We inspect roofs, bridges and masts with two-person crews who work out of vans. Our own workshop will build them a folding camera quadcopter, and we need a design for it.

1. Volume is 40 a year. The workshop does light machining and plastics work with two fitters. It has no dust extraction for cutting carbon fibre, and no single mould or tool may cost more than €1,000.
2. Materials and bought parts should stay under €1,800 each, without camera and battery pack.
3. Size class is 700 mm between opposite rotors, which our pilots are trained on.
4. It carries 1 kg of payload. The usual camera is 110 mm wide, 60 mm high and 68 mm deep over the lens, weighs 385 g and has a 1/4-20 UNC socket.
5. It uses our stock battery pack: 22.2 V, 10 Ah, 160 x 60 x 58 mm, 1,250 g, with an XT90 plug. We want 30 minutes of hover on one charge with the camera aboard.
6. Ready to fly with that camera, it weighs 4 kg.
7. The picture stays level while the craft leans 20 degrees to either side, corrected at 60 degrees a second. The camera looks from 15 degrees up to straight down.
8. One person folds it without tools. Folded, with the propellers on, it fits a van locker 500 mm wide, deep and high.
9. Standing on its own gear, it keeps the camera 50 mm off the ground in every position.
10. The pilot has a forward view of his own, apart from the payload picture. A fault in the camera's supply must not stop the flight control.
11. It works outdoors in dry weather and full sun, from 0 to 40 °C.

## Design

**What it has to lift**

I estimate 4.5 kg with the usual camera and 5.1 kg with the full payload, so 50 N to hold up. I size each rotor for 20 N. Four give 80 N, or 1.6 times the heaviest weight, and 20 N at the end of an arm becomes the load case for the frame.

The 700 mm class takes 14-inch (356 mm) propellers and leaves about 136 mm between neighbouring discs. Ideal hover power at 44 N over 0.40 m² of disc is 44^1.5 / √(2 × 1.225 × 0.40) = 295 W. At 60% overall efficiency, with the electronics, that is about 510 W. An 18-inch propeller would need less power, but for the same thrust it could need up to 0.42 × 18/14 = 0.54 N m, and the motor peaks at 0.42. Bigger motors would add mass that I don't have, yet the reserve in point 4 calls for them.

The motors are 400 rpm/V outrunners driving directly. Torque follows thrust. If full thrust took all of the 0.42 N m, hover would take 0.23 N m with the camera and 0.26 with 1 kg, against 0.25 continuous.

**Arms that fold down**

Arms that swing sideways lose on length. The hinges along one side are 175 mm apart, and an arm reaches 261 mm past its hinge, so the two arms of a side would run into each other.

I fold each arm 85 degrees down about a level pin. Thrust then presses the root against a fixed stop, and the latch holds only the arm's weight and landing shocks. The stop sees 20 N × 223 mm / 23.5 mm = 190 N. Spread over the root's 30 mm, this bends the 4 mm steel dowel between two aluminium cheeks at 95 N × 8.6 mm / 6.3 mm³ = 130 MPa, and stainless steel yields above 200. The latch hook is a cam of about 6 degrees, so its spring takes up the play and the load can't push it open. Squeezed rubber washers give the hinge drag, meant to hold an unlatched arm where it is left.

The motors hang under the tubes. Above them, the wake would strike the tube, and folded with the blades parked at 45 degrees the craft would measure 514 mm across. Hung below, it measures about 410 mm.

**A frame without carbon**

Since the workshop can't cut carbon, plates and tubes are phenolic laminate. The arm is a 25 mm tube with a 1.5 mm wall. At the root bolt's holes the stress is 20 N × 201 mm / 508 mm³ = 8 MPa.

A single 2 mm plate would fail. An arm brings 5.1 N m into a strip 42 mm wide, or 180 MPa, where the laminate bears about 100. Two plates 35 mm apart turn the same moment into a push and a pull of about 140 N. The milled hinge cheeks join them and are also the arms' mounts.

**Legs outside the camera**

Two legs splay 26 degrees from the lower plate to skids 384 mm apart. In a 3 g landing each leg takes 75 N at 135 mm from its socket, or 10 N m. The plate alone would see about 360 MPa. Two 8 mm square aluminium beams run from socket to socket above it and take this at 95 MPa across their tapped holes, where 6061-T6 yields at 240 or more. Rubber feet slip onto the skids.

**Keeping the picture level**

Brushless direct-drive axes are smoother, but they need their own controllers and careful balance for every payload. The price aim decides for geared servos.

For roll, a servo on a pivot behind the camera would give 0.44 N m and hang the load off one side of its bearing. Instead the camera hangs in two arches that run on four ball bearings, with four more to keep them down. A 17-tooth pinion drives a sector of a 153-tooth ring, 9 to 1.

| Axis | Needed | Available |
|---|---|---|
| Roll | 10 N × 30 mm off axis = 0.3 N m | 1.2 N m rated, 3.5 peak |
| Tilt | 10 N × 24 mm off axis = 0.24 N m | 1.0 N m rated, 3.0 peak |

Tilt is geared 2 to 1. Its 110 degrees use 220 of the servo's 270; 3 to 1 would need 330. The roll servo turns 450 degrees in all, so it is a multi-turn type, and an inertial sensor under the tray tells the controller which turn it is on.

The lens axis lies 1 mm below the tilt axis. Seen from the front, the camera body sits 12 mm left of centre, which balances the tilt servo on the right: 3.8 N × 12 mm against 0.51 N × 90 mm.

Four silicone dampers of 10 N/mm carry about 1.4 kg at full payload, so the mount rings at √(40,000 / 1.4) / 2π = 27 Hz. The rotors hover near 90 Hz. Standoffs with large washers catch the gimbal if a damper tears.

**The pack as counterweight**

The gimbal hangs 72 mm ahead of centre. The pack lies under the lower plate with its middle 56 mm behind: 1.25 kg × 56 = 70 kg mm against about 0.79 × 72 = 57. I estimate the centre of gravity 3 mm behind the rotors' middle. The pack slides in from the rear onto a rubber mat, up to a padded lip, and two straps hold it.

**Power and leads**

Full thrust draws 4 × 18 = 72 A, under the XT90's 90 A and the 100 A that I assume for the pack, which the buyer has to confirm. The power board has five fused converters: 5 V for flight control alone, 6 V for each servo, 12 V for the payload's picture and 12 V for the pilot's. The pilot camera has its own bracket under the nose and its own transmitter on the left leg: a shared one would send only one picture at a time, and a fault on a shared converter would end both. This adds about 40 g. The two transmitters are set to channels well apart.

Arm wires run inside the tubes, with a loop at each fold and a rubber grip in the tube's end. Gimbal leads pass through rubber grips on the lower plate, and those to the moving parts hang in loops that the roll draws out.

**Making forty a year**

No injection mould pays at this number. Flat pieces are routed from laminate. Its dust needs extraction too: if the workshop has none that suits, it must be fitted or the pieces bought cut. Hinge cheeks, gimbal carriers, rails and motor seats are milled in 6061. Roots, pods, leg sockets and tees are printed in ASA, which stands sunlight, each laid so that its seats need little support. The canopy is vacuum formed, so every wall has draft. Rubber sheet parts are laser cut; only the feet need a small press mould. Motors, servos, radios, bearings, dampers and screws are bought.

**Assembly and service**

Sockets, beams and posts go on the lower plate first. Finished arms follow with their hinge cheeks, then power board, battery tray and upper deck. The gimbal is built apart. Its arches go on over slack rollers, which are slid out until they touch and then locked. It goes on from below. Once the canopy is off and its leads are unplugged, it comes off by four screws and a pull on its dampers. Legs, battery, canopy and propellers come last. All the power board's plugs but the battery's lie under windows in the upper plate.

**Check against the brief**

The model still has the 14-inch propellers and the smaller motors.

1. Volume and tooling: no carbon is cut, and the tools are a forming tool and a small press mould. Tool prices and the two fitters' hours are not costed; before release both must be, against €1,000 a tool and 40 craft a year.
2. €1,800: not costed; a priced parts list has to settle it. Servos instead of brushless axes, routed sheet and the formed canopy serve it.
3. 700 mm: met, 696 mm at the propellers.
4. 1 kg payload: missed. It is lifted, but at 1.6 times the weight, a modest reserve in gusts close to the crew, where about twice is usual. Before release it needs 18-inch propellers and larger motors. I allow 0.4 kg for them, so 54 N to hold up and 2 × 54 / 4 = 27 N from each rotor; frame loads, current, the blades' clearance under the lower plate's corners and, with the rotors hovering near 90 × (14 / 18)² = 54 Hz, the gimbal's dampers then have to be worked out again. Hover with 1 kg may run the present motors slightly over their continuous torque, so the new ones need more of it, and their temperature is to be tested. The usual camera fits: 110 mm wide between tray edges 125 mm apart, on a 1/4-20 UNC screw.
5. 30 minutes: missed. About 195 Wh of the pack's 222 at 510 W gives 23 minutes. Without gimbal and camera, at 380 W, it is 30. The larger propellers bring 510 W down to about 400, but with 0.4 kg more it is 400 × (4.9 / 4.5)^1.5 = 455 W, or 26 minutes. Will the buyer accept that?
6. 4 kg: missed, about 4.5 kg estimated, and 4.9 with the larger motors and propellers. I know no cheap way to save 0.9 kg: may it weigh more?
7. Picture: angles met, with 25 degrees of roll each way and tilt from 20 up to 90 down. Roll speed is designed for 70 degrees a second and is to be tested. Gear play of 0.2 mm is about 0.7 degrees at the tilt wheel. This stays open: a spring that holds the wheel against one flank isn't in the model yet and must be added.
8. Folding: size met with 14-inch propellers, about 410 mm square and 420 high. Each tip of an 18-inch one reaches (457 − 356) / 2 × cos 45° = 36 mm further, so at most 482 square and 456 high, still to be checked. Two opposite arms fold as it stands; for all four it must be lifted and the blades turned 45 degrees. The lower blade tips then hang about 50 mm below the feet, or 86 with 18-inch propellers, so it needs four foam blocks 100 mm high, one for under each foot in the locker; they aren't in the model yet. On them it stands 369 + 100 = 469 mm high. Folding by one person and the hinge drag are to be tested.
9. 50 mm: met, 67 mm at the tray's lowest corner; a soft lead hangs a little lower.
10. Pilot's view: met. His camera has its own transmitter and its own fused 12 V converter, so both pictures are sent at once. Whether the two transmitters disturb each other or the control radio is to be tested. Flight control has a separate supply; the fault case is to be tested.
11. Environment: to be tested at 0 °C, where the pack gives less, and in heat. Creep of the black ASA clamps in full sun at 40 °C has to be worked out first. Motors and gimbal have no seals, so dry weather is a real limit.

design.py (build123d, millimetres) builds the pieces and their assembly, and ends with product, the parts list, where each made piece names the folder of its shop programs. Its other words: bodies: what moves as one, the first standing still; joins: how the copies of a body hold; joints: a tree, each at 0 in the pose drawn; stops: copies that meet at the end of a range; couples: gears, screws, belts and cables; springs: their two ends; cables: drawn only; order: each copy with the way it comes from, and how far; show: about six seconds of the product at work; carries: the load of its use; yearly: how many are made in a year; spec: the ratings, loads, sizes and flows of such a product; drives: what moves each axis; tools: tool points with their payload; balances: it walks, flies, swims or balances. Part 1 of 4:

FILE: design.py
"""Folding camera quadcopter: 700 mm frame, four inverted rotors, two-axis servo gimbal."""
import functools
import math

from build123d import *


# ---------------------------------------------------------------- sizes

# Screw holes: clearance, pitch, tap drill and the head of ISO 10642
CLEAR = {2: 2.4, 2.5: 2.9, 3: 3.4, 4: 4.5}
PITCH = {2: 0.4, 2.5: 0.45, 3: 0.5, 4: 0.7}
CORE = {2: 1.6, 2.5: 2.05, 3: 2.5, 4: 3.3}
SUNK_HEAD = {2.5: 5.6, 3: 6.72}
NUT = {2.5: (5, 2), 3: (5.5, 2.4), 4: (7, 3.2)}  # across flats, height
LOCK_NUT = {2.5: 2.75, 3: 4, 4: 5}  # height with the nylon ring
TAP_DEPTH, DRILL_DEPTH, EDGE, LEAD_IN = 8, 9.5, 0.3, 0.3
DOWEL_M6, GLUE_GAP = 0.008, 0.02  # an ISO 2338 m6 dowel over its size; the play in a bonded seat
STANDOFF, STUD = {2.5: 4.5, 3: 5}, 6  # hexagon standoffs: across flats, and the length of a stud

PLATE = 2
LOWER_Z, FRAME_GAP = 289, 35
FLOOR_Z = LOWER_Z + PLATE
UPPER_Z = FLOOR_Z + FRAME_GAP
DECK_Z = UPPER_Z + PLATE
SPACERS = [(x, way * y) for way in (-1, 1) for x, y in ((-49, 124), (0, 126), (49, 124))]  # the rear three
TAB_HOLE = (81, 114)
CABLE_SLOT, SLOT_LENGTH, SLOT_AT = 8, 14, (57, -30)  # one on each side
SLOT_LEADS = ((-7, 2.5), (0, 4.5), (7, 4.5))  # place and diameter of the leads in a slot, from the inside out
MAIN_SLOT_AT, MAIN_SLOT, MAIN_SLOT_LENGTH = (37, 95), 14, 16
GROMMET_HOLE, NOSE_HOLE, SIDE_HOLE = 11, (0, -95), (-47, 30)
WIRE_TIE_R, WIRE_TIE_W = 58, 6
GRIP_T, GRIP_SQUEEZE, GRIP_SLIT = 3, 0.4, 0.4
FOLD_STOP_R, ROOT_GAP_R, LATCH_GAP_R = 119, 110, 69

# Arm hinge: r runs out along the diagonal, s across it
ARM_ANGLES = (225, 315, 45, 135)
DIHEDRAL, FOLD = 5, 85
HINGE_R, HINGE_Z, HINGE_DROP = 124, 297, 15.5
CHEEK_S, CHEEK_T, CHEEK_R = 16, 5, (78, 115)
CHEEK_SCREW_R = (83, 103)
CHEEK_EAR = 5.5
CHEEK_POCKET = (24, 12, 3.5)
PIVOT_HOLE, SLEEVE_D, WASHER_D, WASHER_T = 6, 5.95, 11, 1.5
PIN_D, PIN_LENGTH, PIN_HOLE = 4, 40, 3.99

# Arm: u runs along the tube from the hinge, w up from the tube's axis
TUBE_D, TUBE_WALL = 25, 1.5
TUBE_U, MOTOR_U = 10, 223
BOLT_HOLE = 3.2
PEG_D, PEG_HOLE = 4, 4.2  # pegs clock the tees on their tubes
ROOT_HALF, ROOT_BACK, ROOT_TOP, ROOT_BOTTOM = 14.85, -10, 21, -21.5
ROOT_FLARE, ROOT_END, ROOT_COLLAR = (4, 28), 43, 29
ROOT_RIB_PITCH, ROOT_GROOVE, ROOT_CROSS_RIB = 5.5, 3.7, (3, 5)
TUBE_PLAY, ROOT_GRIP_U = 0.2, 30  # the tube slides into the closed part of its seat, and is gripped from here out
ROOT_BOLT_U, ROOT_EAR, BOLT_SEAT = 22, (36, 16), 15
WIRE_WAY, WIRE_WAY_W = (19, 13, 5), -1.5
ARM_WIRES = ((-4.5, 0, 2.6), (4.5, 0, 2.6), (4.5, -3.5, 1.8))  # plus, minus and signal: y, w, diameter
EAR_R, EAR_H, EAR_NUT, SLIT, SEAM = 3.6, 4, 2.8, 0.6, 0.4
STOP_SEAT = 0.5  # the stop pin lies this deep in a groove of the root
STOP_PIN, CATCH_PIN = (ROOT_BACK - PIN_D / 2 + STOP_SEAT, 8), (-31, 11.5)
LATCH_AT, LATCH_W, LATCH_SWING, LATCH_PIN_D, LATCH_FORK = (-18, 20), 10, 20, 3, 24
LATCH_TIP, LATCH_UNDER, LATCH_BORE = -4, 22.5, 3.1
HOOK_RISE, HOOK_TIP, HOOK_THROAT, HOOK_BACK = 0.03, -11, 17, (30, 9)  # mm a degree; angles from the catch pin; radius and angle
HOOK_NECK, HOOK_FILLET = ((-44.5, 19.5), (-38, 28)), 2.5
HEEL_R, HEEL_SWING = 9.5, 9
SPRING_U, SPRING_SEAT, SPRING_D, SPRING_WIRE, SPRING_COILS, SPRING_FITTED, SPRING_FREE = -7, 12, 3.5, 0.35, 14, 12.5, 17

# Motor pod, about the point where the motor's axis crosses the tube's
POD_TAIL, POD_TAIL_R, POD_TUBE_END, POD_COLLAR = -66, 15.3, -38, (29.6, 3.3)
POD_PLAN = ((1, 27.5), (23, 21.5), (38.3, 1))
POD_LEAN, POD_NOSE_LEAN, POD_WALL = 0.29, 0.62, 2
POD_RIM = ((-27.5, 23.5), (3, 12.5), (27, 18))
POD_BOLTS = ((29, 0), (-33, 14), (-33, -14))
POD_EAR = (-59, 16)
POD_PIN_U, POD_PIN, POD_PIN_HOLE = -50, (3, 32), 3.1  # a dowel through the tube and into both halves
POD_TOP_ROOM, POD_BOTTOM_ROOM, POD_LEAD_D = (-27, 24), (-33, 40), 14.5  # each half's hollow, from and to, and the leads' way in
POD_HEAD_Z, POD_WELL_Z, POD_DECK_Z = 3.5, -12, 8
POD_SLEEVE_D, POD_SLEEVE_BORE, POD_FLANGE, POD_INSERT = 4, 2.7, (6, 0.8), (3.5, 4)  # flange and insert: diameter and length
DOME_AT, DOME_PLAN, DOME_BULGE, DOME_WALL = -1.5, (26, 22), (32, 22.7, 7), 1.2
DOME_SCREWS, DOME_HEAD_Z, DOME_DRAIN = ((15.5, 11), (15.5, -11)), 13, 1.6
BOSS_Z = 3.5  # the bosses under the pod's deck end above the speed controller
LAMP_SIZE, LAMP_AT, LAMP_SCREWS, LAMP_LIFT, LAMP_PLUG = (22, 28), -3, ((0, 10), (0, -10)), 1.5, -7
BOARD_T, BOARD_CORNER, BOARD_HOLE = 1.6, 4, 2.7
SEAT_Z, SEAT_T, SEAT_D, SEAT_BORE, SEAT_POST_D = -7, 4, 35, 10, 5.4
MOTOR_D, MOTOR_L, MOTOR_PCD, MOTOR_SHAFT = 41.8, 30, 25, 4
ESC_SIZE, ESC_AT = (32, 20, 6), 3
PROP_HUB_T, PROP_SCREWS, PROP_WASHER, PROP_BORE = 3, 12, (20, 2.5), MOTOR_SHAFT + 0.1
# Blade: radius, leading edge, trailing edge, twist, thickness
BLADE = ((7, 7, -7, 0, 2.8), (20, 7, -7.5, 7, 2.8), (33, 10, -12.5, 17, 2.8), (48, 13, -19.5, 21, 2.6), (66, 13.5, -19, 18, 2.3),
         (100, 12, -15, 13, 1.8), (140, 9.5, -10.5, 9.5, 1.4), (168, 7.5, -7, 8, 1.1), (174, 7, -4, 8, 0.9), (178, 5.5, 1, 8, 0.6))

# Canopy. Hull: y, half width, eave, crown, height of the two ridges, how sharp the keel is. Shoulders: x, half width, top
CANOPY_WALL, CANOPY_RIM, CANOPY_FOOT, CANOPY_DRAFT = 1.4, 301, 285, 0.06
HULL = ((-155, 14, 287, 290, 0, 1), (-150, 32, 296, 314, 0, 1), (-143, 48, 310, 330, 0, 0.8), (-135, 52, 326, 340, 0, 0.6), (-124, 55, 339, 348, 0, 0.4),
        (-108, 63, 345, 354, 0, 0.3), (-92, 70, 347, 358, 0, 0.2), (-80, 60, 347, 361, 0, 0), (-64, 51, 347, 365, 0, 0), (-30, 49, 347, 369, 0.5, 0),
        (10, 49, 346, 365, 1, 0), (45, 48, 345, 358, 1.5, 0), (70, 50, 343, 353, 3, 0), (84, 57, 343, 356, 6, 0), (96, 63, 344, 357, 9, 0.5),
        (112, 58, 341, 353, 7, 0.5), (128, 53, 337, 344, 2, 0.5), (140, 50, 322, 330, 0, 0.5), (146, 43, 300, 306, 0, 0.5), (149, 30, 287, 290, 0, 0.5))  # the tail
SHOULDER = ((0, 50, 354), (40, 47, 353), (62, 39, 349), (86, 31, 344.4), (100, 27, 344.4), (108, 25, 342), (112, 22.5, 333), (114, 22, 312), (115.5, 21, 290))
NOTCH_S, NOTCH_R, NOTCH_Z = (-46, 61), 50, 339
VENT_Y, VENT = 79, (10, 4)
CANOPY_SCREW_X, CANOPY_HOLE, CANOPY_POST, GROMMET = 93, 4, 14, (8, 1)
BUMPER, BUMPER_X, BUMPER_Y = (10, 10, 0.5), 36, (-123.5, 124.5)  # diameter, height and edge radius; two under the nose and two under the tail

# Landing gear; lengths run up the leg from the skid's axis
SKID_X, SKID_D, SKID_LENGTH, SPLAY = 192, 15, 320, 26
SKID_WALL = 2.5
FOOT_D, FOOT_MOUTH = 25, 139
SKID_Z = FOOT_D / 2
LEG_FROM, LEG_LENGTH, LEG_BOLT = 10, 285, 283
LEG_TOP = (LOWER_Z - SKID_Z) / math.cos(math.radians(SPLAY))
SOCKET_X = SKID_X - LEG_TOP * math.sin(math.radians(SPLAY))
SOCKET_D, SOCKET_MOUTH, SOCKET_FLANGE, SOCKET_PLAY = 31, 263, (48, 42, 6), 0.2
SOCKET_SCREW_X, BEAM_Y, BEAM = (-9, 28), 15.5, 8
SOCKET_SCREWS = [(x, y) for x in SOCKET_SCREW_X for y in (-BEAM_Y, BEAM_Y)]
BEAM_LENGTH, BEAM_HOLES = 182, [way * (SOCKET_X + x) for x in SOCKET_SCREW_X for way in (-1, 1)]
TEE_LEG, TEE_SKID, TEE_BOLTS, TEE_PEG = (29, 38), (19, 25), ((16.5, 31), (17, 13)), 24

# Gimbal, about the roll axis
GIMBAL_Y, ROLL_Z, ROLL = -72, 151, 25
ARCH_R, ARCH_Y, ARCH_END, ARCH_FOOT = (73.5, 92.5), 29, 78.5, 27.5
ARCH_EAR_R, ARCH_EAR_ANGLE, ARCH_EAR_D = 96.5, 26, 11
TIE_R, TIE_D, BRACE_ANGLE, BRACE_T = 86, 4.5, 53, 3
T_SLOTS, T_NUT_X, CHEEK_TOP = (33.5, 44.5), 75, 48.5
RAIL_R, RAIL_ANGLE, RAIL_BASE, RAIL_T = (79.5, 83.5), 60, 3, 6.5
RAIL_PIN_D, RAIL_PIN_HOLE, RAIL_PIN_SLIP, RAIL_PIN_ANGLE = 2.5, 2.49, 2.52, 47  # two dowels set each rail true to its arch
ROLL_MODULE, ROLL_TEETH, SECTOR_TEETH, SECTOR_GAPS, BACKLASH = 1, 17, 153, 27, 0.1
ROLL_PINION_Z = ROLL_MODULE * (SECTOR_TEETH - ROLL_TEETH) / 2
SECTOR_TIP = ROLL_MODULE * (SECTOR_TEETH / 2 - 0.9)
ROLLER_D, ROLLER_W, ROLLER_ANGLE, KEEPER_D, KEEPER_ANGLE, ROLL_PLAY = 8, 3, 28, 7, 31, 0.02
ROLLER_SLOT, ROLLER_SET = 3.1, (-0.6, 0.4)  # each roller slides this far in and out, and is locked where it touches the arch
KEEPER_BORE, KEEPER_W, KEEPER_HOLE = 3, 3, 4
CARRIER_Y, CARRIER_T, CARRIER_TOP, CARRIER_TIE = 15, 5, 92.5, (43, 66)
POST_X, POST_LENGTH, POST_HOLE = 32, 35, 11
PAD_Z, PAD_T = ROLL_Z + CARRIER_TOP + POST_LENGTH, 2
DAMPER_X, DAMPER_Y, DAMPER_D, DAMPER_NECK, DAMPER_FLANGE, DAMPER_WALL = 24.5, 27, 14, 8, (11, 1.5), 1.5
SNUBBER_X, SNUBBER_Y, SNUBBER, SNUBBER_HOLE, SNUBBER_WASHER = 39.5, 39, 12, 7.6, (10, 2.7, 1)
MINI_SERVO, MINI_SHAFT, MINI_HOLES = (23.2, 12, 27.5), 5.6, 28.5
TILT_DROP, TILT_UP, TILT_DOWN = 10, 20, 90
TILT_MODULE, TILT_TEETH, WHEEL_TEETH, GEAR_W = 0.8, 21, 42, 6
TILT_CENTRES = TILT_MODULE * (TILT_TEETH + WHEEL_TEETH) / 2
SERVO, SERVO_SHAFT, SERVO_HOLES, SERVO_END = (40, 20, 35.5), 10, (48, 10), 107.5  # standard servo case
SPLINE_TEETH, SPLINE_L, SPLINE_PLAY = 25, 4, 0.03
TILT_SPLINE, ROLL_SPLINE = (5.9, 0.3, 3), (4.95, 0.25, 2)  # 25-tooth splines of a standard and a micro servo: diameter, depth and centre screw
TILT_BEARING = (4, 10, 4, 11.6, 0.8)  # bore, outside, width, flange and its thickness
AXLE_HOLE, RING_SHOULDER, BEARING_GRIP = 4.1, 5.8, 0.06
TRAY_X, TRAY_DEPTH, TRAY_DROP, TRAY_T, TRAY_END = (-74, 59.5), 58, 36.5, 2.5, (4, 10.5)
TRAY_SCREW, TRAY_HOLES = (22, 6.5), ((48, 7), (40, -11), (-56, -9), (-56, 13))
CAMERA_SLIDE, CAMERA_SLOT = (-10, 14), 6.6  # 1/4-20 UNC camera screw; the slot balances the camera
SENSOR, SENSOR_AT = (18, 16, 5), (24, -19)
WHEEL_HUB, WHEEL_PCD = (24, 2), 17
CAMERA_SIZE, CAMERA_X, CAMERA_LENS, CAMERA_PAD = (109.6, 24, 60), 7, (64.7, 31.5, 35.8), 1.5
CAMERA_PORTS, CAMERA_PORT, CAMERA_PLUG = ((9, 47), (9, 29)), (4, 2.5, 6), (8, 6, 9)
CONVERTER, CONVERTER_Z = (26, 15, 7), 41

# Battery, avionics and antennas
BATTERY, BATTERY_Y, BATTERY_Z = (60, 160, 58), -24, 224  # it balances the gimbal about the middle of the rotors
BATTERY_SHEET, BATTERY_LIP, LIP_CORNER, BATTERY_WINDOW = 1.5, (56, 20), 4, (44, 64, 8)
BATTERY_PAD = (BATTERY[0], 21, 1.5)  # the rubber on the lip; the mat is as thick
PACK_Z, LIP_Y = BATTERY_Z + BATTERY_PAD[2], BATTERY_Y - BATTERY_PAD[2]
BATTERY_POSTS = [(x, y) for x in (-36, 36) for y in (-4, 118)]
STRAPS, STRAP = (14, 100), (16, 1.2)
PLUG_AT, PLUG_BODY, PLUG_HOLES, PLUG_GRIP = (41, 70), (11, 22), 32, 0.04  # XT90 panel socket
PDB_SIZE, PDB_HOLES, PDB_POST = (84, 100), (70, 52), 12  # the posts keep the arm sockets' pins clear of the bare leg beams
MAIN_SOCKET, MAIN_PITCH, MAIN_PLUG = (18, 38), 10.9, (34, 5)  # XT90PW: its pins, their pitch, and how far behind and above them its leads start
ARM_SOCKET, ARM_PITCH, ARM_PLUG = (35.5, 16.5), 5, 17  # XT30UPB: its pins, their pitch, and its height with the plug
HEADER_X, HEADER_Y, LINK_AT, PILOT_LINK = (29, 21.5, 14), -40.5, (-27.5, 0), (-37, 0)
CONTROLLER, CONTROLLER_Y, FOAM_PAD = (38, 55, 15), 22, (10, 46, 3)
GPS_Y, GPS, GPS_POSTS = -52, (36, 9), 48
MODEM, MODEM_AT, RECEIVER, RECEIVER_AT = (55, 27, 13), (0, -72), (27, 46, 14), (-18, 98)
BUTTON_AT, USB_AT = (-55, -104), (-57, -107)
ANTENNA_AT, ANTENNA_LENGTH, COUPLING, SMA_HOLE = (-91, -27), 174, 15, 6.5  # SMA bulkhead
AERIAL_AT, AERIAL_LENGTH = (-82, 28), 125
PILOT_Y, PILOT_Z, PILOT, BRACKET_T, BRACKET_W, BRACKET_CORNER, BRACKET_SCREW_X = -112, 270, (22, 14, 24), 1, 12, 4, 5
SADDLE_AT, SADDLE_TIES, SADDLE_BACK, TIE_BAND = 181, (6.5, -6.5), 38, (2.5, 1)
SENDER, SENDER_AT = (22, 8, 40), (-13, -19)


# ---------------------------------------------------------------- helpers

def polar(r, degrees):
    """A point at that angle from straight up."""
    return r * math.sin(math.radians(degrees)), r * math.cos(math.radians(degrees))


def diagonal(r, s):
    """A point of the plan, r out along an arm and s across it toward the nose or tail."""
    return (r - s) / math.sqrt(2), (r + s) / math.sqrt(2)


def four(points):
    return [(i * x, j * y) for x, y in points for i in (-1, 1) for j in (-1, 1)]


def both(points):
    return [(i * x, y) for x, y in points for i in (-1, 1)]


def around(quarter):
    """The whole outline from its quarter, which runs from the y axis to the x axis."""
    half = quarter + [(x, -y) for x, y in reversed(quarter) if y]
    return half + [(-x, y) for x, y in reversed(half) if x]


def level(u, w):
    """Radius and height of a point of the open arm."""
    c, s = math.cos(math.radians(DIHEDRAL)), math.sin(math.radians(DIHEDRAL))
    return HINGE_R + u * c - (w + HINGE_DROP) * s, HINGE_Z + u * s + (w + HINGE_DROP) * c


LOW = (Align.CENTER, Align.CENTER, Align.MIN)
HIGH = (Align.CENTER, Align.CENTER, Align.MAX)
CUT = Mode.SUBTRACT


def outline(points, radius=0.0):
    """A polygon with rounded corners."""
    face = Face(Wire.make_polygon(points))
    face = face if face.normal_at().Z > 0 else -face
    return face.fillet_2d(radius, face.vertices()) if radius else face


def circles(points, d):
    return [Pos(*p) * Face(Wire.make_circle(d / 2)) for p in points]


def link(a, b, width):
    """A bar with round ends from a to b."""
    with BuildSketch() as sketch:
        SlotCenterPoint(((a[0] + b[0]) / 2, (a[1] + b[1]) / 2), b, width)
    return sketch.face()


def band(radii, angle):
    """Part of a ring, that angle to each side of straight up."""
    with BuildSketch() as sketch:
        with BuildLine():
            for r in radii:
                ThreePointArc(polar(r, -angle), polar(r, 0), polar(r, angle))
            for a in (-angle, angle):
                Line(polar(radii[0], a), polar(radii[1], a))
        make_face()
    return sketch.face()


def rod(start, way, d, length):
    return Solid.make_cylinder(d / 2, length, Plane(start, z_dir=way))


def turned(profile):
    """A solid of revolution about z from (radius, z) corners."""
    return Solid.revolve(Face(Wire.make_polygon([(r, 0, z) for r, z in profile])), 360, Axis.Z)


def lead_in(start, way, d, size=LEAD_IN):
    """The chamfer at the mouth of a hole."""
    return Plane(start, z_dir=way) * turned([(0, 0), (d / 2 + size, 0), (d / 2, size), (0, size)])


def tapped(start, way, d, depth=TAP_DEPTH, drilled=DRILL_DEPTH):
    """A blind tapped hole, with the tap drill's run-on."""
    core = CORE[d] / 2
    return Plane(start, z_dir=way) * turned([(0, 0), (d / 2 + LEAD_IN, 0), (d / 2, LEAD_IN), (d / 2, depth), (core, depth), (core, drilled), (0, drilled + 0.6 * core)])


def sunk(start, way, d, length):
    """A countersunk clearance hole."""
    head, hole = SUNK_HEAD[d] / 2, CLEAR[d] / 2
    return Plane(start, z_dir=way) * turned([(0, 0), (head, 0), (hole, head - hole), (hole, length), (0, length)])


def hexagon(start, way, flats, length, x_dir=None):
    corners = [polar(flats / math.sqrt(3), 30 + 60 * k) for k in range(6)]
    return Solid.extrude(Plane(start, x_dir=x_dir, z_dir=way) * outline(corners), Vector(way) * length)


def nut_pocket(start, way, d, depth, x_dir=None):
    """Holds a nut against turning; the way to it is round."""
    flats, height = NUT[d]
    return [hexagon(start, way, flats + 0.2, height, x_dir), rod(Vector(start) + Vector(way) * height, way, flats * 1.16 + 0.4, depth)]


def involute(module, teeth, radius, thinner):
    """Half the angle of a tooth at that radius, for 20 degrees of pressure."""
    pitch, inv = module * teeth / 2, lambda a: math.tan(a) - a
    base = pitch * math.cos(math.radians(20))
    return math.degrees((math.pi * module / 2 - thinner) / 2 / pitch + inv(math.radians(20)) - inv(math.acos(min(base / radius, 1))))


def spur(module, teeth):
    """A spur gear's outline, with a tooth on +x."""
    pitch = module * teeth / 2
    root, tip = pitch - 1.25 * module, pitch + module
    foot = max(pitch * math.cos(math.radians(20)), root + 0.2)
    radii, edges = (foot, pitch, tip), []
    for k in range(teeth):
        middle, step = 90 + 360 * k / teeth, 360 / teeth
        up, down = ([polar(r, middle + way * involute(module, teeth, r, BACKLASH)) for r in radii] for way in (-1, 1))
        half = involute(module, teeth, foot, BACKLASH)
        before, after, following = (polar(root, middle + a) for a in (-half, half, step - half))
        edges += [Edge.make_line(before, up[0]), Edge.make_three_point_arc(*up), Edge.make_three_point_arc(up[2], polar(tip, middle), down[2]),
                  Edge.make_three_point_arc(*down[::-1]), Edge.make_line(down[0], after), Edge.make_three_point_arc(after, polar(root, middle + step / 2), following)]
    face = Face(Wire(edges))
    return face if face.normal_at().Z > 0 else -face


def spline_points(spline, play=0.0):
    d, depth, _ = spline
    return [polar(d / 2 + play - depth * (k % 2), 180 * k / SPLINE_TEETH) for k in range(2 * SPLINE_TEETH)]


# ---------------------------------------------------------------- centre frame

CHEEK_SCREWS = four([diagonal(r, way * (CHEEK_S + CHEEK_T / 2)) for r in CHEEK_SCREW_R for way in (-1, 1)])
SOCKET_HOLES = both([(SOCKET_X + x, y) for x, y in SOCKET_SCREWS])
DAMPERS, SNUBBERS = (both([(x, GIMBAL_Y - y), (x, GIMBAL_Y + y)]) for x, y in ((DAMPER_X, DAMPER_Y), (SNUBBER_X, SNUBBER_Y)))
PDB_POSTS = four([(PDB_HOLES[0] / 2, PDB_HOLES[1] / 2)])
BRACKET_HOLES = both([(BRACKET_SCREW_X, PILOT_Y)])
DECK_POSTS = [*both([(CANOPY_SCREW_X, 0)]), (0, GPS_Y - GPS_POSTS / 2), (0, GPS_Y + GPS_POSTS / 2)]
PLATE_TAB = [(53, 130), (66, 119), (86, 118), (86, 110), diagonal(128, 17)]


def make_lower_plate():
    with BuildPart() as part:
        with BuildSketch():
            add(outline(around([(0, 134), *PLATE_TAB, diagonal(FOLD_STOP_R, 17), diagonal(FOLD_STOP_R, -24), (102, 40), (102, 0)]), 2))
            add(circles(CHEEK_SCREWS + SPACERS + BATTERY_POSTS + PDB_POSTS + BRACKET_HOLES + SNUBBERS + [AERIAL_AT], CLEAR[2.5]), mode=CUT)
            add(circles(SOCKET_HOLES + four([TAB_HOLE]), CLEAR[3]), mode=CUT)
            add(circles(DAMPERS, DAMPER_NECK) + circles([ANTENNA_AT], SMA_HOLE), mode=CUT)
            # Cable ways and vents
            add(circles([NOSE_HOLE, SIDE_HOLE], GROMMET_HOLE), mode=CUT)
            with Locations(MAIN_SLOT_AT):
                SlotCenterToCenter(MAIN_SLOT_LENGTH, MAIN_SLOT, rotation=90, mode=CUT)
            with Locations(both([SLOT_AT])):
                SlotCenterToCenter(SLOT_LENGTH, CABLE_SLOT, mode=CUT)
            RectangleRounded(30, 50, 6, mode=CUT)
        extrude(amount=PLATE)
    return part.part


def grommet(hole, wall, length=0):
    """It lines a round hole, or a slot of that length, in a wall that stands on z = 0."""
    shape = lambda d: link((-length / 2, 0), (length / 2, 0), d) if length else circles([(0, 0)], d)[0]
    with BuildPart() as part:
        extrude(shape(hole), wall)
        for z in (-1, wall):
            extrude(Pos(0, 0, z) * shape(hole + 3), 1)
        extrude(shape(hole - 3), 10, both=True, mode=CUT)
    return part.part


def make_cord_grip():
    """A rubber strip over a slot. The leads go in through its slits, and it takes the gimbal's pull off their plugs."""
    width = CABLE_SLOT + 8
    with BuildPart() as part:
        with BuildSketch():
            SlotCenterToCenter(SLOT_LENGTH, width)
            for k, (x, d) in enumerate(SLOT_LEADS):
                add(circles([(x, 0)], d - GRIP_SQUEEZE), mode=CUT)
                with Locations((x, width / 2 * (-1) ** k)):
                    Rectangle(GRIP_SLIT, width, mode=CUT)
        extrude(amount=GRIP_T)
    return part.part


def make_leg_beam():
    """Lies on the lower plate from socket to socket, and takes the splayed legs' bending off the plate."""
    with BuildPart() as part:
        Box(BEAM_LENGTH, BEAM, BEAM)
        with Locations([(x, 0) for x in BEAM_HOLES]):
            Hole(1.5)
        add([lead_in((x, 0, -BEAM / 2), (0, 0, 1), 3) for x in BEAM_HOLES], mode=CUT)
    return part.part


def make_upper_plate():
    with BuildPart() as part:
        with BuildSketch():
            notch = [diagonal(r, s) for r, s in ((ROOT_GAP_R, 17), (ROOT_GAP_R, 12.5), (LATCH_GAP_R, 12.5), (LATCH_GAP_R, -12.5), (ROOT_GAP_R, -12.5), (ROOT_GAP_R, -26))]
            add(outline(around([*PLATE_TAB, *notch, (80, 30), (86, 20), (102, 13)]), 2))
            add(circles(CHEEK_SCREWS + SPACERS + DECK_POSTS, CLEAR[2.5]), mode=CUT)
            add(circles(four([TAB_HOLE]), CLEAR[3]), mode=CUT)
            # Cable ways, windows over the power board's sockets and holes for the wires' ties
            add(circles(four([diagonal(WIRE_TIE_R, way * (WIRE_TIE_W + TIE_BAND[1]) / 2) for way in (-1, 1)]), CLEAR[3]), mode=CUT)
            with Locations(both([(44.5, 0)])):
                RectangleRounded(43, 52, 8, mode=CUT)
            with Locations(both([(HEADER_X[1], HEADER_Y - 1)])):
                RectangleRounded(22, 19, 4, mode=CUT)
            with Locations((0, -101)):
                RectangleRounded(56, 30, 8, mode=CUT)
            with Locations((0, 83)):
                RectangleRounded(60, 44, 8, mode=CUT)
        extrude(amount=PLATE)
    return part.part


def spacer(d, length, thread):
    """A round spacer, tapped from both ends."""
    with BuildPart() as part:
        Cylinder(d / 2, length, align=LOW)
        chamfer(part.edges().filter_by(GeomType.CIRCLE), EDGE)
        add([tapped((0, 0, 0), (0, 0, 1), thread), tapped((0, 0, length), (0, 0, -1), thread)], mode=CUT)
    return part.part


def bush(d, bore, length):
    with BuildPart() as part:
        Cylinder(d / 2, length, align=LOW)
        Hole(bore / 2)
    return part.part


def stepped_bush(side, bore):
    """side: diameter and z of its corners, from the top down."""
    with BuildPart() as part:
        add(turned([(bore / 2, 0), (bore / 2, side[0][1]), *((d / 2, z) for d, z in side)]))
    return part.part


def make_pivot_sleeve():
    return spacer(SLEEVE_D, 2 * CHEEK_S, 3)


def make_thrust_washer():
    """Rubber, squeezed by 0.35 between cheek and root. A pair drags with about 0.9 N m, and the arm's weight turns it with 0.65,
    so an unlatched arm neither falls nor swings."""
    return bush(WASHER_D, PIVOT_HOLE + 0.2, WASHER_T)


def cheek_point(r, z):
    return r - HINGE_R, z - HINGE_Z


CHEEK_PINS = [cheek_point(*level(*p)) for p in (STOP_PIN, CATCH_PIN)]
CHEEK_TAPS = [(*cheek_point(r, z), way) for z, way in ((FLOOR_Z, 1), (UPPER_Z, -1)) for r in CHEEK_SCREW_R]
CHEEK_POCKET_AT = cheek_point(sum(CHEEK_R) / 2, FLOOR_Z + FRAME_GAP / 2)


def make_hinge_cheek_left():
    """Lies on its inner face, with the pivot at the origin."""
    (back, bottom), (front, top) = cheek_point(CHEEK_R[0], FLOOR_Z), cheek_point(CHEEK_R[1], UPPER_Z)
    with BuildPart() as part:
        with BuildSketch() as sketch:
            with BuildLine():
                ear = ThreePointArc((0, -CHEEK_EAR), (CHEEK_EAR, 0), polar(CHEEK_EAR, 25))
                Polyline(ear @ 1, (front, 10), (front, top), (back, top), (back, bottom), (front, bottom), ear @ 0)
            make_face()
            fillet(sketch.vertices().sort_by_distance((front, 10, 0))[0], 4)
            add(circles(CHEEK_PINS, PIN_HOLE), mode=CUT)
        extrude(amount=CHEEK_T)
        with BuildSketch(), Locations(CHEEK_POCKET_AT):
            RectangleRounded(*CHEEK_POCKET[:2], 3.5)
        extrude(amount=CHEEK_POCKET[2], mode=CUT)
        add([sunk((0, 0, CHEEK_T), (0, 0, -1), 3, CHEEK_T), *(lead_in(pin, (0, 0, 1), PIN_HOLE) for pin in CHEEK_PINS)], mode=CUT)
        add([tapped((x, y, CHEEK_T / 2), (0, way, 0), 2.5) for x, y, way in CHEEK_TAPS], mode=CUT)
    return part.part


def make_hinge_cheek_right():
    with BuildPart() as part:
        add(mirror(make_hinge_cheek_left(), Plane.XY, mode=Mode.PRIVATE))
    return part.part


# ---------------------------------------------------------------- canopy

def smooth(rows, count):
    """Rows at even steps, on curves that pass through the given ones and never overshoot them."""
    steps = [math.hypot(b[0] - a[0], max(abs(v - u) for u, v in zip(a[1:], b[1:]))) for a, b in zip(rows, rows[1:])]
    rates = [[(v - u) / h for u, v in zip(a, b)] for a, b, h in zip(rows, rows[1:], steps)]
    slopes = [rates[0], *([2 * p * q / (p + q) if p * q > 0 else 0 for p, q in zip(a, b)] for a, b in zip(rates, rates[1:])), rates[-1]]
    out = []
    for i in range(count):
        s, k = i * sum(steps) / (count - 1), 0
        while k < len(steps) - 1 and s > steps[k]:
            s, k = s - steps[k], k + 1
        t, h = s / steps[k], steps[k]
        out.append([(1 + 2 * t) * (1 - t) ** 2 * a + t * (1 - t) ** 2 * h * p + t * t * (3 - 2 * t) * b + t * t * (t - 1) * h * q
                    for a, b, p, q in zip(rows[k], rows[k + 1], slopes[k], slopes[k + 1])])
    return out


def roof(half, eave, crown, ridge, keel):
    """Half a section of the canopy, from its foot to the middle: a drafted wall, a round eave, a spine and a ridge."""
    rise = eave - CANOPY_FOOT
    wide, high = min(10, 0.3 * half), min(10, 0.4 * rise)
    points = [(half + CANOPY_DRAFT * (rise - high) * (1 - f), CANOPY_FOOT + (rise - high) * f) for f in (0, 0.45, 0.8)]
    points += [(half - wide + wide * math.cos(math.radians(a)), eave - high + high * math.sin(math.radians(a))) for a in (4, 33, 62)]
    points += [((half - wide) * f, eave) for f in (1, 0.84, 0.68, 0.53, 0.39, 0.26, 0.13, 0)]
    out = lambda x: min(x / min(half + 4, 60), 1)
    spine = lambda x: (1 - keel / 2) * math.cos(math.pi / 2 * out(x) ** 1.1) ** 2 + keel / 2 * (1 - out(x))
    return [(x, z + ((crown - eave) * spine(x) + ridge * math.exp(-((x - 16) / (8 if x < 16 else 18)) ** 2)) * (z - CANOPY_FOOT) / rise) for x, z in points]


def hood(rows, wall):
    """A smooth solid along y through the rows, or the room inside it."""
    grid = [[Vector(x, row[0], z) for x, z in roof(*row[1:])] for row in rows]
    grid = [line + [Vector(-p.X, p.Y, p.Z) for p in line[-2::-1]] for line in grid]
    wires = []
    for i, line in enumerate(grid):
        before, after, points = grid[max(i - 1, 0)], grid[min(i + 1, len(grid) - 1)], []
        for j, p in enumerate(line):
            across = line[min(j + 1, len(line) - 1)] - line[max(j - 1, 0)]
            points.append(p + across.cross(after[j] - before[j]).normalized() * wall)
        if i in (0, len(grid) - 1):
            points = [Vector(p.X, points[len(points) // 2].Y, p.Z) for p in points]
        low = CANOPY_FOOT - 2 - wall
        points[0], points[-1] = (Vector(p.X, p.Y, low) for p in (points[0], points[-1]))
        wires.append(Wire([Edge.make_spline(points, parameters=list(range(len(points)))), Edge.make_line(points[-1], points[0])]))
    return Solid.make_loft(wires)


@functools.cache
def canopy_body(wall):
    wings = [(-x, half, top, top, 0, 0) for x, half, top in SHOULDER[:0:-1]] + [(x, half, top, top, 0, 0) for x, half, top in SHOULDER]
    return hood(smooth(HULL, 46), wall).fuse(hood(smooth(wings, 46), wall).rotate(Axis.Z, 90))


def canopy_notches():
    corners = [diagonal(r, s) for r, s in ((NOTCH_R, NOTCH_S[0]), (NOTCH_R, NOTCH_S[1]), (170, NOTCH_S[1]), (170, NOTCH_S[0]))]
    return [[(i * x, j * y) for x, y in corners] for i in (-1, 1) for j in (-1, 1)]


def make_canopy():
    with BuildPart() as part:
        add(canopy_body(0))
        add(canopy_body(CANOPY_WALL), mode=CUT)
        with Locations((0, 0, CANOPY_RIM)):
            Box(400, 400, 40, align=HIGH, mode=CUT)
        with BuildSketch(Plane.XY.offset(NOTCH_Z)):
            add([outline(notch) for notch in canopy_notches()])
        extrude(amount=-50, mode=CUT)
        with BuildSketch(Plane.XY.offset(NOTCH_Z)):
            add(circles(both([(CANOPY_SCREW_X, 0)]), CANOPY_HOLE))
            with Locations((0, VENT_Y)):
                SlotOverall(*VENT)
        extrude(amount=40, mode=CUT)
    return part.part


def make_canopy_bumper():
    """Stuck to the upper plate, and drawn a little into the canopy, which its two screws pull down onto it. It keeps the canopy from rocking about them."""
    d, high, edge = BUMPER
    with BuildPart() as part:
        Cylinder(d / 2, high, align=LOW)
        fillet(part.edges().sort_by(Axis.Z)[-1], edge)
    return part.part


# ---------------------------------------------------------------- arm

def clamp_ear(x, y, heights):
    """A lug beside a tube for a pinch screw along z."""
    return Solid.extrude(Pos(0, 0, heights[0]) * link((x, y), (x, y * 0.8), 2 * EAR_R), (0, 0, heights[1] - heights[0]))


def folded(r, z):
    """The point of the arm that lies at this radius and height when it is folded."""
    c, s = math.cos(math.radians(DIHEDRAL - FOLD)), math.sin(math.radians(DIHEDRAL - FOLD))
    return (r - HINGE_R) * c + (z - HINGE_Z) * s, (z - HINGE_Z) * c - (r - HINGE_R) * s - HINGE_DROP


def make_arm_root():
    pivot, boss, (latch_u, latch_w) = (0, -HINGE_DROP), -HINGE_DROP - ROOT_BOTTOM, LATCH_AT
    (start, end), r = ROOT_FLARE, ROOT_COLLAR / 2
    thumb = latch_u - LATCH_TIP, latch_w - LATCH_UNDER
    floor = latch_w + thumb[0] * math.sin(math.radians(LATCH_SWING)) - thumb[1] * math.cos(math.radians(LATCH_SWING))
    land = [folded(FOLD_STOP_R, z) for z in (LOWER_Z - 1, FLOOR_Z + 1)]  # folded, it lies flat on the lower plate's edge
    with BuildPart() as part:
        with BuildSketch(Plane.XZ):
            with BuildLine():
                heel = ThreePointArc((0, ROOT_BOTTOM), (-boss * 0.6, pivot[1] - boss * 0.8), (-boss * 0.8, pivot[1] - boss * 0.6))
                Polyline(heel @ 1, (ROOT_BACK, -10), (ROOT_BACK, ROOT_TOP), (start, ROOT_TOP), (end, r + 0.3), (ROOT_END, r + 0.3), (ROOT_END, -r - 0.3), (end, -r - 0.3), *land, heel @ 0)
            make_face()
        extrude(amount=ROOT_HALF, both=True)
        add(Plane.YZ * turned([(0, ROOT_BACK - 1), (27, ROOT_BACK - 1), (27, start), (r, end + 2), (r, ROOT_END), (0, ROOT_END)]), mode=Mode.INTERSECT)
        # Grooves between the ribs, above and below
        for k in (-2, -1, 0, 1, 2):
            run_out = end - 1 - 1.5 * k * k
            with BuildSketch(Plane.XZ.offset(k * ROOT_RIB_PITCH)):
                low = 14.2 - 0.8 * k * k
                add(outline([(-1, 30), (-1, 17.5), (ROOT_CROSS_RIB[0], 17.5), (ROOT_CROSS_RIB[0], 30)]))
                add(outline([(ROOT_CROSS_RIB[1], 30), (ROOT_CROSS_RIB[1], 17.5), (run_out, low), (run_out, 30)]))
                add(outline([(10.5, -30), (10.5, -17), (run_out, -low), (run_out, -30)]))
            extrude(amount=ROOT_GROOVE / 2, both=True, mode=CUT)
        add(rod((ROOT_END - 2, 0, 0), (1, 0, 0), ROOT_COLLAR + 1.5, 2))
        add(rod((ROOT_BOLT_U, 0, -17.5), (0, 0, 1), 8.4, 33.5))
        add([clamp_ear(ROOT_EAR[0], way * ROOT_EAR[1], (-EAR_H - 1, EAR_H)) for way in (-1, 1)])
        # The fork that carries the latch
        with BuildSketch(Plane.XZ):
            add(outline([(latch_u - 4.5, latch_w - 4), (ROOT_BACK + 1, 12), (ROOT_BACK + 1, ROOT_TOP), (latch_u + 2, latch_w + 4), (latch_u - 4.5, latch_w + 4)], 1.5))
        extrude(amount=LATCH_FORK / 2, both=True)
        with BuildSketch(Plane.XZ):
            add(outline([(-30, 5), (ROOT_BACK, 5), (ROOT_BACK, floor), (LATCH_TIP + 1.5, floor), (LATCH_TIP + 1.5, 30), (-30, 30)]))
        extrude(amount=LATCH_W / 2 + 0.3, both=True, mode=CUT)
        add(rod((SPRING_U, 0, SPRING_SEAT), (0, 0, 1), SPRING_D + 0.6, 20), mode=CUT)
        add(rod((latch_u, -20, latch_w), (0, 1, 0), LATCH_PIN_D, 40), mode=CUT)
        add(rod((STOP_PIN[0], -20, STOP_PIN[1]), (0, 1, 0), PIN_D + DOWEL_M6, 40), mode=CUT)
        add(rod((0, -20, pivot[1]), (0, 1, 0), PIVOT_HOLE, 40), mode=CUT)
        for side in (-1, 1):
            add([lead_in((0, side * ROOT_HALF, pivot[1]), (0, -side, 0), PIVOT_HOLE, 0.5), lead_in((latch_u, side * LATCH_FORK / 2, latch_w), (0, -side, 0), LATCH_PIN_D, 0.5)], mode=CUT)
        # Tube seat with its lead-in, wire way and pinch slit
        loose, tight = (TUBE_D + TUBE_PLAY) / 2, TUBE_D / 2
        seat = [(0, TUBE_U), (loose, TUBE_U), (loose, ROOT_GRIP_U - 1), (tight, ROOT_GRIP_U), (tight, ROOT_END - 0.6), (tight + 0.6, ROOT_END), (0, ROOT_END)]
        add(Plane.YZ * turned(seat), mode=CUT)
        with BuildSketch(Plane.YZ.offset(TUBE_U)), Locations((0, WIRE_WAY_W)):
            RectangleRounded(*WIRE_WAY)
        extrude(amount=ROOT_BACK - TUBE_U, mode=CUT)
        with Locations((ROOT_FLARE[1] - 2, 0, 0)):
            Box(30, 50, SLIT, align=(Align.MIN, Align.CENTER, Align.CENTER), mode=CUT)
        add([rod((ROOT_BOLT_U, 0, -30), (0, 0, 1), CLEAR[3], 60), rod((ROOT_BOLT_U, 0, BOLT_SEAT), (0, 0, 1), 6.4, 10)], mode=CUT)
        add(nut_pocket((ROOT_BOLT_U, 0, -BOLT_SEAT), (0, 0, -1), 3, 10), mode=CUT)
        for way in (-1, 1):
            x, y = ROOT_EAR[0], way * ROOT_EAR[1]
            add([rod((x, y, -20), (0, 0, 1), CLEAR[2.5], 40), rod((x, y, EAR_H), (0, 0, 1), 5.2, 20), *nut_pocket((x, y, -EAR_NUT), (0, 0, -1), 2.5, 20, (1, 0, 0))], mode=CUT)
    return part.part


def make_wire_grip():
    """A rubber plug in the tube's inner end, where the root keeps it in; it takes the pull of the folding arm off the wires' ends.
    The wires have their plugs on, and go in through its slits."""
    with BuildPart() as part:
        with BuildSketch():
            Circle(TUBE_D / 2 - TUBE_WALL + GRIP_SQUEEZE / 2)
            for (y, w, d), turn in zip(ARM_WIRES, (180, 0, -90)):
                add(circles([(y, w)], d - GRIP_SQUEEZE), mode=CUT)
                with Locations((y, w)):
                    Rectangle(TUBE_D, GRIP_SLIT, rotation=turn, align=(Align.MIN, Align.CENTER), mode=CUT)
        extrude(amount=GRIP_T)
    return part.part


def make_latch():
    """About its pin. The hook's face is a self-locking cam of 6 degrees: the spring slides it home until the arm has no play,
    which makes up 0.25 either way. With the arm folded the heel rests on the root, and the hook's back is the ramp for the catch pin."""
    at = lambda u, w: (u - LATCH_AT[0], w - LATCH_AT[1])
    catch = at(*CATCH_PIN)
    reach, angle = math.hypot(*catch), math.degrees(math.atan2(*catch))
    cam = lambda a, out=0: polar(reach + PIN_D / 2 + 0.02 - HOOK_RISE * a + out, angle + a)
    ramp = polar(HOOK_BACK[0], angle + HOOK_BACK[1])
    heel = polar(HEEL_R, 180 - math.degrees(math.asin((ROOT_BACK - LATCH_AT[0]) / HEEL_R)) + HEEL_SWING)
    with BuildPart() as part:
        with BuildSketch() as sketch:
            with BuildLine():
                hook = ThreePointArc(cam(HOOK_THROAT), cam(0), cam(HOOK_TIP))
                back = [at(*p) for p in (*HOOK_NECK, (-29, 30.5), (-22, 32), (-17, 29.5), (-12, 32), (LATCH_TIP, 29), (LATCH_TIP, LATCH_UNDER), (-12, LATCH_UNDER))]
                Polyline(hook @ 1, cam(HOOK_TIP, 0.9), ramp, *back, (5.5, -2), heel, (0, -5), polar(8, angle + HOOK_THROAT), hook @ 0)
            make_face()
            for corner, radius in ((cam(HOOK_THROAT), HOOK_FILLET), (ramp, 1.5)):
                fillet(sketch.vertices().sort_by_distance((*corner, 0))[0], radius)
            Circle(LATCH_BORE / 2, mode=CUT)
        extrude(amount=LATCH_W / 2, both=True)
        chamfer([e for e in part.edges().filter_by(GeomType.LINE) if abs(e.center().Z) > 1 and e.center().Y > 4], 1.2)
        add(rod((*at(SPRING_U, SPRING_SEAT + SPRING_FITTED), 0), (0, -1, 0), SPRING_D + 0.6, 4), mode=CUT)
    return part.part


def make_latch_spring():
    return bush(SPRING_D, SPRING_D - 2 * SPRING_WIRE, SPRING_FITTED)


def tube(d, wall, length, *holes):
    with BuildPart() as part:
        add(bush(d, d - 2 * wall, length))
        if holes:
            add(holes, mode=CUT)
    return part.part


ARM_TUBE = MOTOR_U + POD_TUBE_END - TUBE_U


def make_arm_tube():
    holes = [rod((-TUBE_D, 0, u - TUBE_U), (1, 0, 0), d, 2 * TUBE_D) for u, d in ((ROOT_BOLT_U, BOLT_HOLE), (MOTOR_U + POD_PIN_U, POD_PIN_HOLE))]
    return tube(TUBE_D, TUBE_WALL, ARM_TUBE, *holes)


@functools.cache
def pod_body(wall):
    """The upper half of the pod: a round tail that flares into a faceted head."""
    (joint, half), (corner_x, corner_y), (tip, land) = POD_PLAN
    half, corner_x, corner_y, tip, r = half - wall, corner_x - wall / 2, corner_y - wall, tip - 1.3 * wall, POD_TAIL_R - wall
    high, knee = 24, 14
    with BuildPart() as part:
        with BuildSketch(Plane.YZ.offset(POD_TAIL)):
            with BuildLine():
                for angles in ((90, 74, 58), (58, 0, -58), (-58, -74, -90)):
                    ThreePointArc(*(polar(r, a) for a in angles))
                Line((-r, 0), (r, 0))
            make_face()
        with BuildSketch(Plane.YZ.offset(joint)):
            with BuildLine():
                top = ThreePointArc((half - POD_LEAN * knee, knee), (0, 29.5 - wall), (POD_LEAN * knee - half, knee))
                Polyline(top @ 1, (-half, 0), (half, 0), top @ 0)
            make_face()
        loft(ruled=True)
        for z in (0, high):
            side = [(joint, half - POD_LEAN * z), (corner_x - 0.3 * z, corner_y - 0.21 * z), (tip - POD_NOSE_LEAN * z, land)]
            with BuildSketch(Plane.XY.offset(z)):
                add(outline([*side, *((x, -y) for x, y in side[::-1])]))
        loft(ruled=True)
        with BuildSketch(Plane.XZ):
            with BuildLine():
                rim = ThreePointArc(*((x, z + wall) for x, z in POD_RIM))
                Polyline(rim @ 1, (45, 30), (45, 40), (POD_RIM[0][0], 40), rim @ 0)
            make_face()
        extrude(amount=40, both=True, mode=CUT)
    return part.part


def pod_half(well, back, front):
    """What both halves share: the shell, the tube's seat with the dowel's hole, the ears and the bosses. well is the wall round its opening."""
    with BuildPart() as room:
        add(pod_body(POD_WALL))
        with Locations((back, 0, 0)):
            Box(front - back, 60, 80, align=(Align.MIN, Align.CENTER, Align.CENTER), mode=Mode.INTERSECT)
        add(well, mode=CUT)
        add([rod((x, y, 0), (0, 0, 1), 9.4, 30) for x, y in POD_BOLTS], mode=CUT)
    with BuildPart() as part:
        add(pod_body(0))
        add(room.part, mode=CUT)
        add(Plane.YZ.offset(POD_TAIL) * bush(2 * POD_COLLAR[0], *POD_COLLAR), mode=CUT)
        add([clamp_ear(POD_EAR[0], way * POD_EAR[1], (0, EAR_H + 1)) for way in (-1, 1)])
        seat = [(0, POD_TAIL), (TUBE_D / 2 + 0.6, POD_TAIL), (TUBE_D / 2, POD_TAIL + 0.6), (TUBE_D / 2, POD_TUBE_END), (POD_LEAD_D / 2, POD_TUBE_END), (POD_LEAD_D / 2, back + 1), (0, back + 1)]
        add(Plane.YZ * turned(seat), mode=CUT)
        add([rod((x, y, -1), (0, 0, 1), CLEAR[2.5], 30) for x, y in (*POD_BOLTS, POD_EAR, (POD_EAR[0], -POD_EAR[1]))], mode=CUT)
        add(rod((POD_PIN_U, 0, 0), (0, 0, 1), POD_PIN[0] + 0.2, POD_PIN[1] / 2 + 0.3), mode=CUT)
    return part.part


def oval(grow, z0, z1):
    with BuildPart() as part:
        with BuildSketch(Plane.XY.offset(z0)), Locations((DOME_AT, 0)):
            Ellipse(DOME_PLAN[0] + grow, DOME_PLAN[1] + grow)
        extrude(amount=z1 - z0)
    return part.part


def make_pod_top():
    with BuildPart() as part:
        add(pod_half(oval(POD_WALL + 1, POD_DECK_Z - POD_WALL, 40), *POD_TOP_ROOM))
        add(oval(0, POD_DECK_Z, 40), mode=CUT)
        lamp = [(LAMP_AT + x, y) for x, y in LAMP_SCREWS]
        add([rod((x, y, BOSS_Z), (0, 0, 1), 5.6, POD_DECK_Z - BOSS_Z) for x, y in DOME_SCREWS])
        add([rod((x, y, BOSS_Z), (0, 0, 1), 5.6, POD_DECK_Z + LAMP_LIFT - BOSS_Z) for x, y in lamp])
        add([rod((x, y, 0), (0, 0, 1), 1.7, 12) for x, y in (*DOME_SCREWS, *lamp)], mode=CUT)
        add(Solid.extrude(link((-21, -3), (-21, 3), 7), (0, 0, 12)), mode=CUT)  # lamp lead
        for x, y in POD_BOLTS:
            add([rod((x, y, 0), (0, 0, 1), POD_SLEEVE_D + 0.2, POD_HEAD_Z), rod((x, y, POD_HEAD_Z), (0, 0, 1), POD_FLANGE[0] + 0.4, 30)], mode=CUT)
        add([rod((POD_EAR[0], way * POD_EAR[1], EAR_H), (0, 0, 1), 5.2, 20) for way in (-1, 1)], mode=CUT)
    return part.part


POD_SLEEVE = POD_HEAD_Z + POD_FLANGE[1]

POD_SLEEVE_SIDE = [(POD_SLEEVE_D, POD_SLEEVE), (POD_SLEEVE_D, POD_FLANGE[1]), POD_FLANGE, (POD_FLANGE[0], 0)]  # diameter, z


def make_pod_sleeve():
    """Lies on its flange; in the pod it stands on the motor seat. The screw clamps sleeve, seat and insert, metal on metal, and the flange keeps the pod's top down."""
    return stepped_bush(POD_SLEEVE_SIDE, POD_SLEEVE_BORE)


def seat_plan(grow=0.0):
    with BuildSketch() as sketch:
        Circle(SEAT_D / 2 + grow)
        add([link((0, 0), bolt, SEAT_POST_D + 2 * grow) for bolt in POD_BOLTS])
        fillet([v for v in sketch.vertices() if abs(math.hypot(v.X, v.Y) - SEAT_D / 2 - grow) < 0.01], 3.5)
    return sketch.face()


def make_pod_bottom():
    """Lies on its seam like the top; it is turned over in the arm."""
    well = MOTOR_D + 2
    with BuildPart() as part:
        add(pod_half(rod((0, 0, -SEAT_Z), (0, 0, 1), 2 * well, 40), *POD_BOTTOM_ROOM))
        add(rod((0, 0, 0), (0, 0, 1), well, 40), mode=CUT)
        extrude(seat_plan(0.3), -SEAT_Z, mode=CUT)
        with Locations((-well / 2, 0, 0)):
            Box(22, 12, 13, align=LOW, mode=CUT)  # motor leads
        for x, y in POD_BOLTS:
            add([rod((x, y, -SEAT_Z), (0, 0, 1), POD_INSERT[0], SEAT_Z - POD_WELL_Z), rod((x, y, -POD_WELL_Z), (0, 0, 1), 5.4, 20)], mode=CUT)
        for way in (-1, 1):
            add(nut_pocket((POD_EAR[0], way * POD_EAR[1], EAR_NUT), (0, 0, 1), 2.5, 20, (1, 0, 0)), mode=CUT)
        with Locations((0, 0, SEAM)):
            Box(200, 100, 2, align=HIGH, mode=CUT)
    return part.part


def dome_body(wall):
    long, r, z = DOME_BULGE
    with BuildPart() as part:
        with BuildSketch(Plane.XZ), Locations((DOME_AT - 2, z)):
            Ellipse(long - wall, r - wall)
            Rectangle(100, 50, align=(Align.CENTER, Align.MIN), mode=CUT)
        revolve(axis=Axis((0, 0, z), (1, 0, 0)))
        add(oval(-0.2 - wall, POD_DECK_Z, 40), mode=Mode.INTERSECT)
    return part.part


def make_dome():
    with BuildPart() as room:
        add(dome_body(DOME_WALL))
        add([Solid.extrude(link((x, y), (x, 1.5 * y), 7.2), (0, 0, 40)) for x, y in DOME_SCREWS], mode=CUT)
    with BuildPart() as part:
        add(dome_body(0))
        add(room.part, mode=CUT)
        for x, y in DOME_SCREWS:
            add([rod((x, y, 0), (0, 0, 1), 2.5, 40), rod((x, y, DOME_HEAD_Z), (0, 0, 1), 4.8, 40)], mode=CUT)
            add(Solid.extrude(Pos(0, 0, DOME_HEAD_Z + 1) * link((x, y), (x, 2 * y), DOME_DRAIN), (0, 0, 20)), mode=CUT)
    return part.part


MOTOR_SCREWS = [polar(MOTOR_PCD / 2, 45 + 90 * k) for k in range(4)]


def make_motor_seat():
    with BuildPart() as part:
        extrude(seat_plan(), SEAT_T)
        add([rod((x, y, 0), (0, 0, 1), SEAT_POST_D, -SEAT_Z) for x, y in POD_BOLTS])
        with Locations(POD_BOLTS):
            Hole(CLEAR[2.5] / 2)
        Hole(SEAT_BORE / 2)
        add([sunk((x, y, SEAT_T), (0, 0, -1), 3, SEAT_T) for x, y in MOTOR_SCREWS], mode=CUT)
    return part.part


PROP_HOLES = [(0, way * PROP_SCREWS / 2) for way in (-1, 1)]


def make_propeller_washer():
    d, t = PROP_WASHER
    with BuildPart() as part:
        add(bush(d, PROP_BORE, t))
        add([sunk((x, y, t), (0, 0, -1), 3, t) for x, y in PROP_HOLES], mode=CUT)
    return part.part


def make_lamp_board():
    with BuildPart() as part:
        with BuildSketch():
            RectangleRounded(*LAMP_SIZE, BOARD_CORNER)
            add(circles(LAMP_SCREWS, BOARD_HOLE), mode=CUT)
        extrude(amount=BOARD_T)
    return part.part


# The motor hangs from its base at z = 0

def make_motor_base():
    with BuildPart() as part:
        add(turned([(3, 0), (19, 0), (20, -1), (20, -4), (6, -4), (6, -22), (4.5, -22), (4.5, -18), (3.5, -18), (3.5, -5), (4.5, -5), (4.5, -1), (3, -1)]))
        with Locations(MOTOR_SCREWS):
            Hole(1.5)
    return part.part


def make_motor_stator():
    with BuildPart() as part:
        with BuildSketch(Plane.XY.offset(-7)):
            Circle(17.5)
            with PolarLocations(14.5, 18):
                Rectangle(8, 1.2, mode=CUT)
            Circle(6, mode=CUT)
        extrude(amount=-14)
    return part.part


def make_motor_bearing():
    return bush(9, MOTOR_SHAFT + 0.06, 4)


def make_motor_bell():
    """The steel ring with its 24 magnets."""
    with BuildPart() as part:
        with BuildSketch(Plane.XY.offset(-4.6)):
            Circle(MOTOR_D / 2)
            Circle(17.8, mode=CUT)
            with PolarLocations(18.2, 24):
                Rectangle(2.8, 1, mode=CUT)
        extrude(amount=-18.4)
    return part.part


def make_motor_cap():
    """The bell's spoked end, with the shaft."""
    r, shaft = MOTOR_D / 2, MOTOR_SHAFT / 2
    with BuildPart() as part:
        add(turned([(0, -0.3), (2.8, -0.3), (2.8, -0.95), (shaft, -0.95), (shaft, -22.05), (2.8, -22.05), (2.8, -23), (9, -23), (12, -26.5), (18.5, -23), (r, -23), (r, -24.5),
                    (13, -29), (10, -29), (10, -MOTOR_L), (shaft, -MOTOR_L), (shaft, -MOTOR_L - 5.5), (0, -MOTOR_L - 5.5)]))
        with BuildSketch(Plane.XY.offset(-22.5)), PolarLocations(0, 6):
            add(outline([(11.5, -2.5), (18, -6), (18, 6), (11.5, 2.5)], 1.5))
        extrude(amount=-10, mode=CUT)
        add([rod((x, y, -MOTOR_L), (0, 0, 1), 3, 6) for x, y in PROP_HOLES], mode=CUT)
    return part.part


def make_propeller_ccw():
    """14 x 4.8 inch; the hub's top is at z = 0."""
    wires = []
    for r, lead, trail, twist, thick in BLADE:
        slope, camber = math.tan(math.radians(twist)), 0.04 * (lead - trail) * min(twist / 8, 1)
        at = lambda f, up: (-(lead + (trail - lead) * f), r, -PROP_HUB_T / 2 + slope * (lead - trail) * (0.25 - f) + 4 * camber * f * (1 - f) + up * thick / 2)
        upper = Edge.make_spline([at(0, 0), at(0.08, 0.65), at(0.3, 1), at(0.65, 0.75), at(1, 0)], parameters=[0, 0.12, 0.35, 0.67, 1])
        lower = Edge.make_spline([at(1, 0), at(0.65, -0.75), at(0.3, -1), at(0.08, -0.65), at(0, 0)], parameters=[0, 0.33, 0.65, 0.88, 1])
        wires.append(Wire([upper, lower]))
    blade = Solid.make_loft(wires)
    with BuildPart() as part:
        with BuildSketch():
            Ellipse(8.5, 12)
        extrude(amount=-PROP_HUB_T)
        add([blade, blade.rotate(Axis.Z, 180)])
        with Locations((0, 0, 0)):
            Cylinder(10.5, 3, align=LOW, mode=CUT)
        with Locations((0, 0, -PROP_HUB_T)):
            Cylinder(10.5, 3, align=HIGH, mode=CUT)
        Hole(MOTOR_SHAFT / 2 + 0.02)
        with Locations(PROP_HOLES):
            Hole(1.55)
    return part.part


def make_propeller_cw():
    with BuildPart() as part:
        add(mirror(make_propeller_ccw(), Plane.YZ, mode=Mode.PRIVATE))
    return part.part


# ---------------------------------------------------------------- landing gear

def make_leg_socket():
    """Hangs from the lower plate at z = 0, with the leg's axis through the origin."""
    leg = Rot(0, -SPLAY, 0) * Pos(0, 0, -LEG_TOP)
    length, width, thick = SOCKET_FLANGE
    end, r = LEG_FROM + LEG_LENGTH, (TUBE_D + SOCKET_PLAY) / 2
    with BuildPart() as part:
        add(leg * rod((0, 0, SOCKET_MOUTH), (0, 0, 1), SOCKET_D, 60))
        add(leg * rod((0, -SOCKET_D / 2 - 0.5, LEG_BOLT), (0, 1, 0), 9, SOCKET_D + 2))
        Box(100, 100, 40, align=LOW, mode=CUT)
        with BuildSketch(), Locations((sum(SOCKET_SCREW_X) / 2, 0)):
            RectangleRounded(length, width, 5)
        extrude(amount=-thick)
        add(leg * turned([(0, SOCKET_MOUTH), (r + 0.6, SOCKET_MOUTH), (r, SOCKET_MOUTH + 0.6), (r, end), (r - 2, end), (r - 2, end + 30), (0, end + 30)]), mode=CUT)
        add([leg * rod((0, -20, LEG_BOLT), (0, 1, 0), CLEAR[3], 40), leg * rod((0, -BOLT_SEAT, LEG_BOLT), (0, -1, 0), 6.4, 5)], mode=CUT)
        add([leg * cut for cut in nut_pocket((0, BOLT_SEAT, LEG_BOLT), (0, 1, 0), 3, 5, (1, 0, 0))], mode=CUT)
        add([rod((x, y, 0), (0, 0, -1), CLEAR[3], thick) for x, y in SOCKET_SCREWS], mode=CUT)
    return part.part


def make_leg_tube():
    bolt = rod((0, -TUBE_D, LEG_BOLT - LEG_FROM), (0, 1, 0), BOLT_HOLE, 2 * TUBE_D)
    return tube(TUBE_D, TUBE_WALL, LEG_LENGTH, bolt, rod((-TUBE_D, 0, TEE_PEG - LEG_FROM), (1, 0, 0), PEG_HOLE, 2 * TUBE_D))


def make_skid_tube():
    return tube(SKID_D, SKID_WALL, SKID_LENGTH, rod((-SKID_D, 0, SKID_LENGTH / 2), (1, 0, 0), PEG_HOLE, 2 * SKID_D))
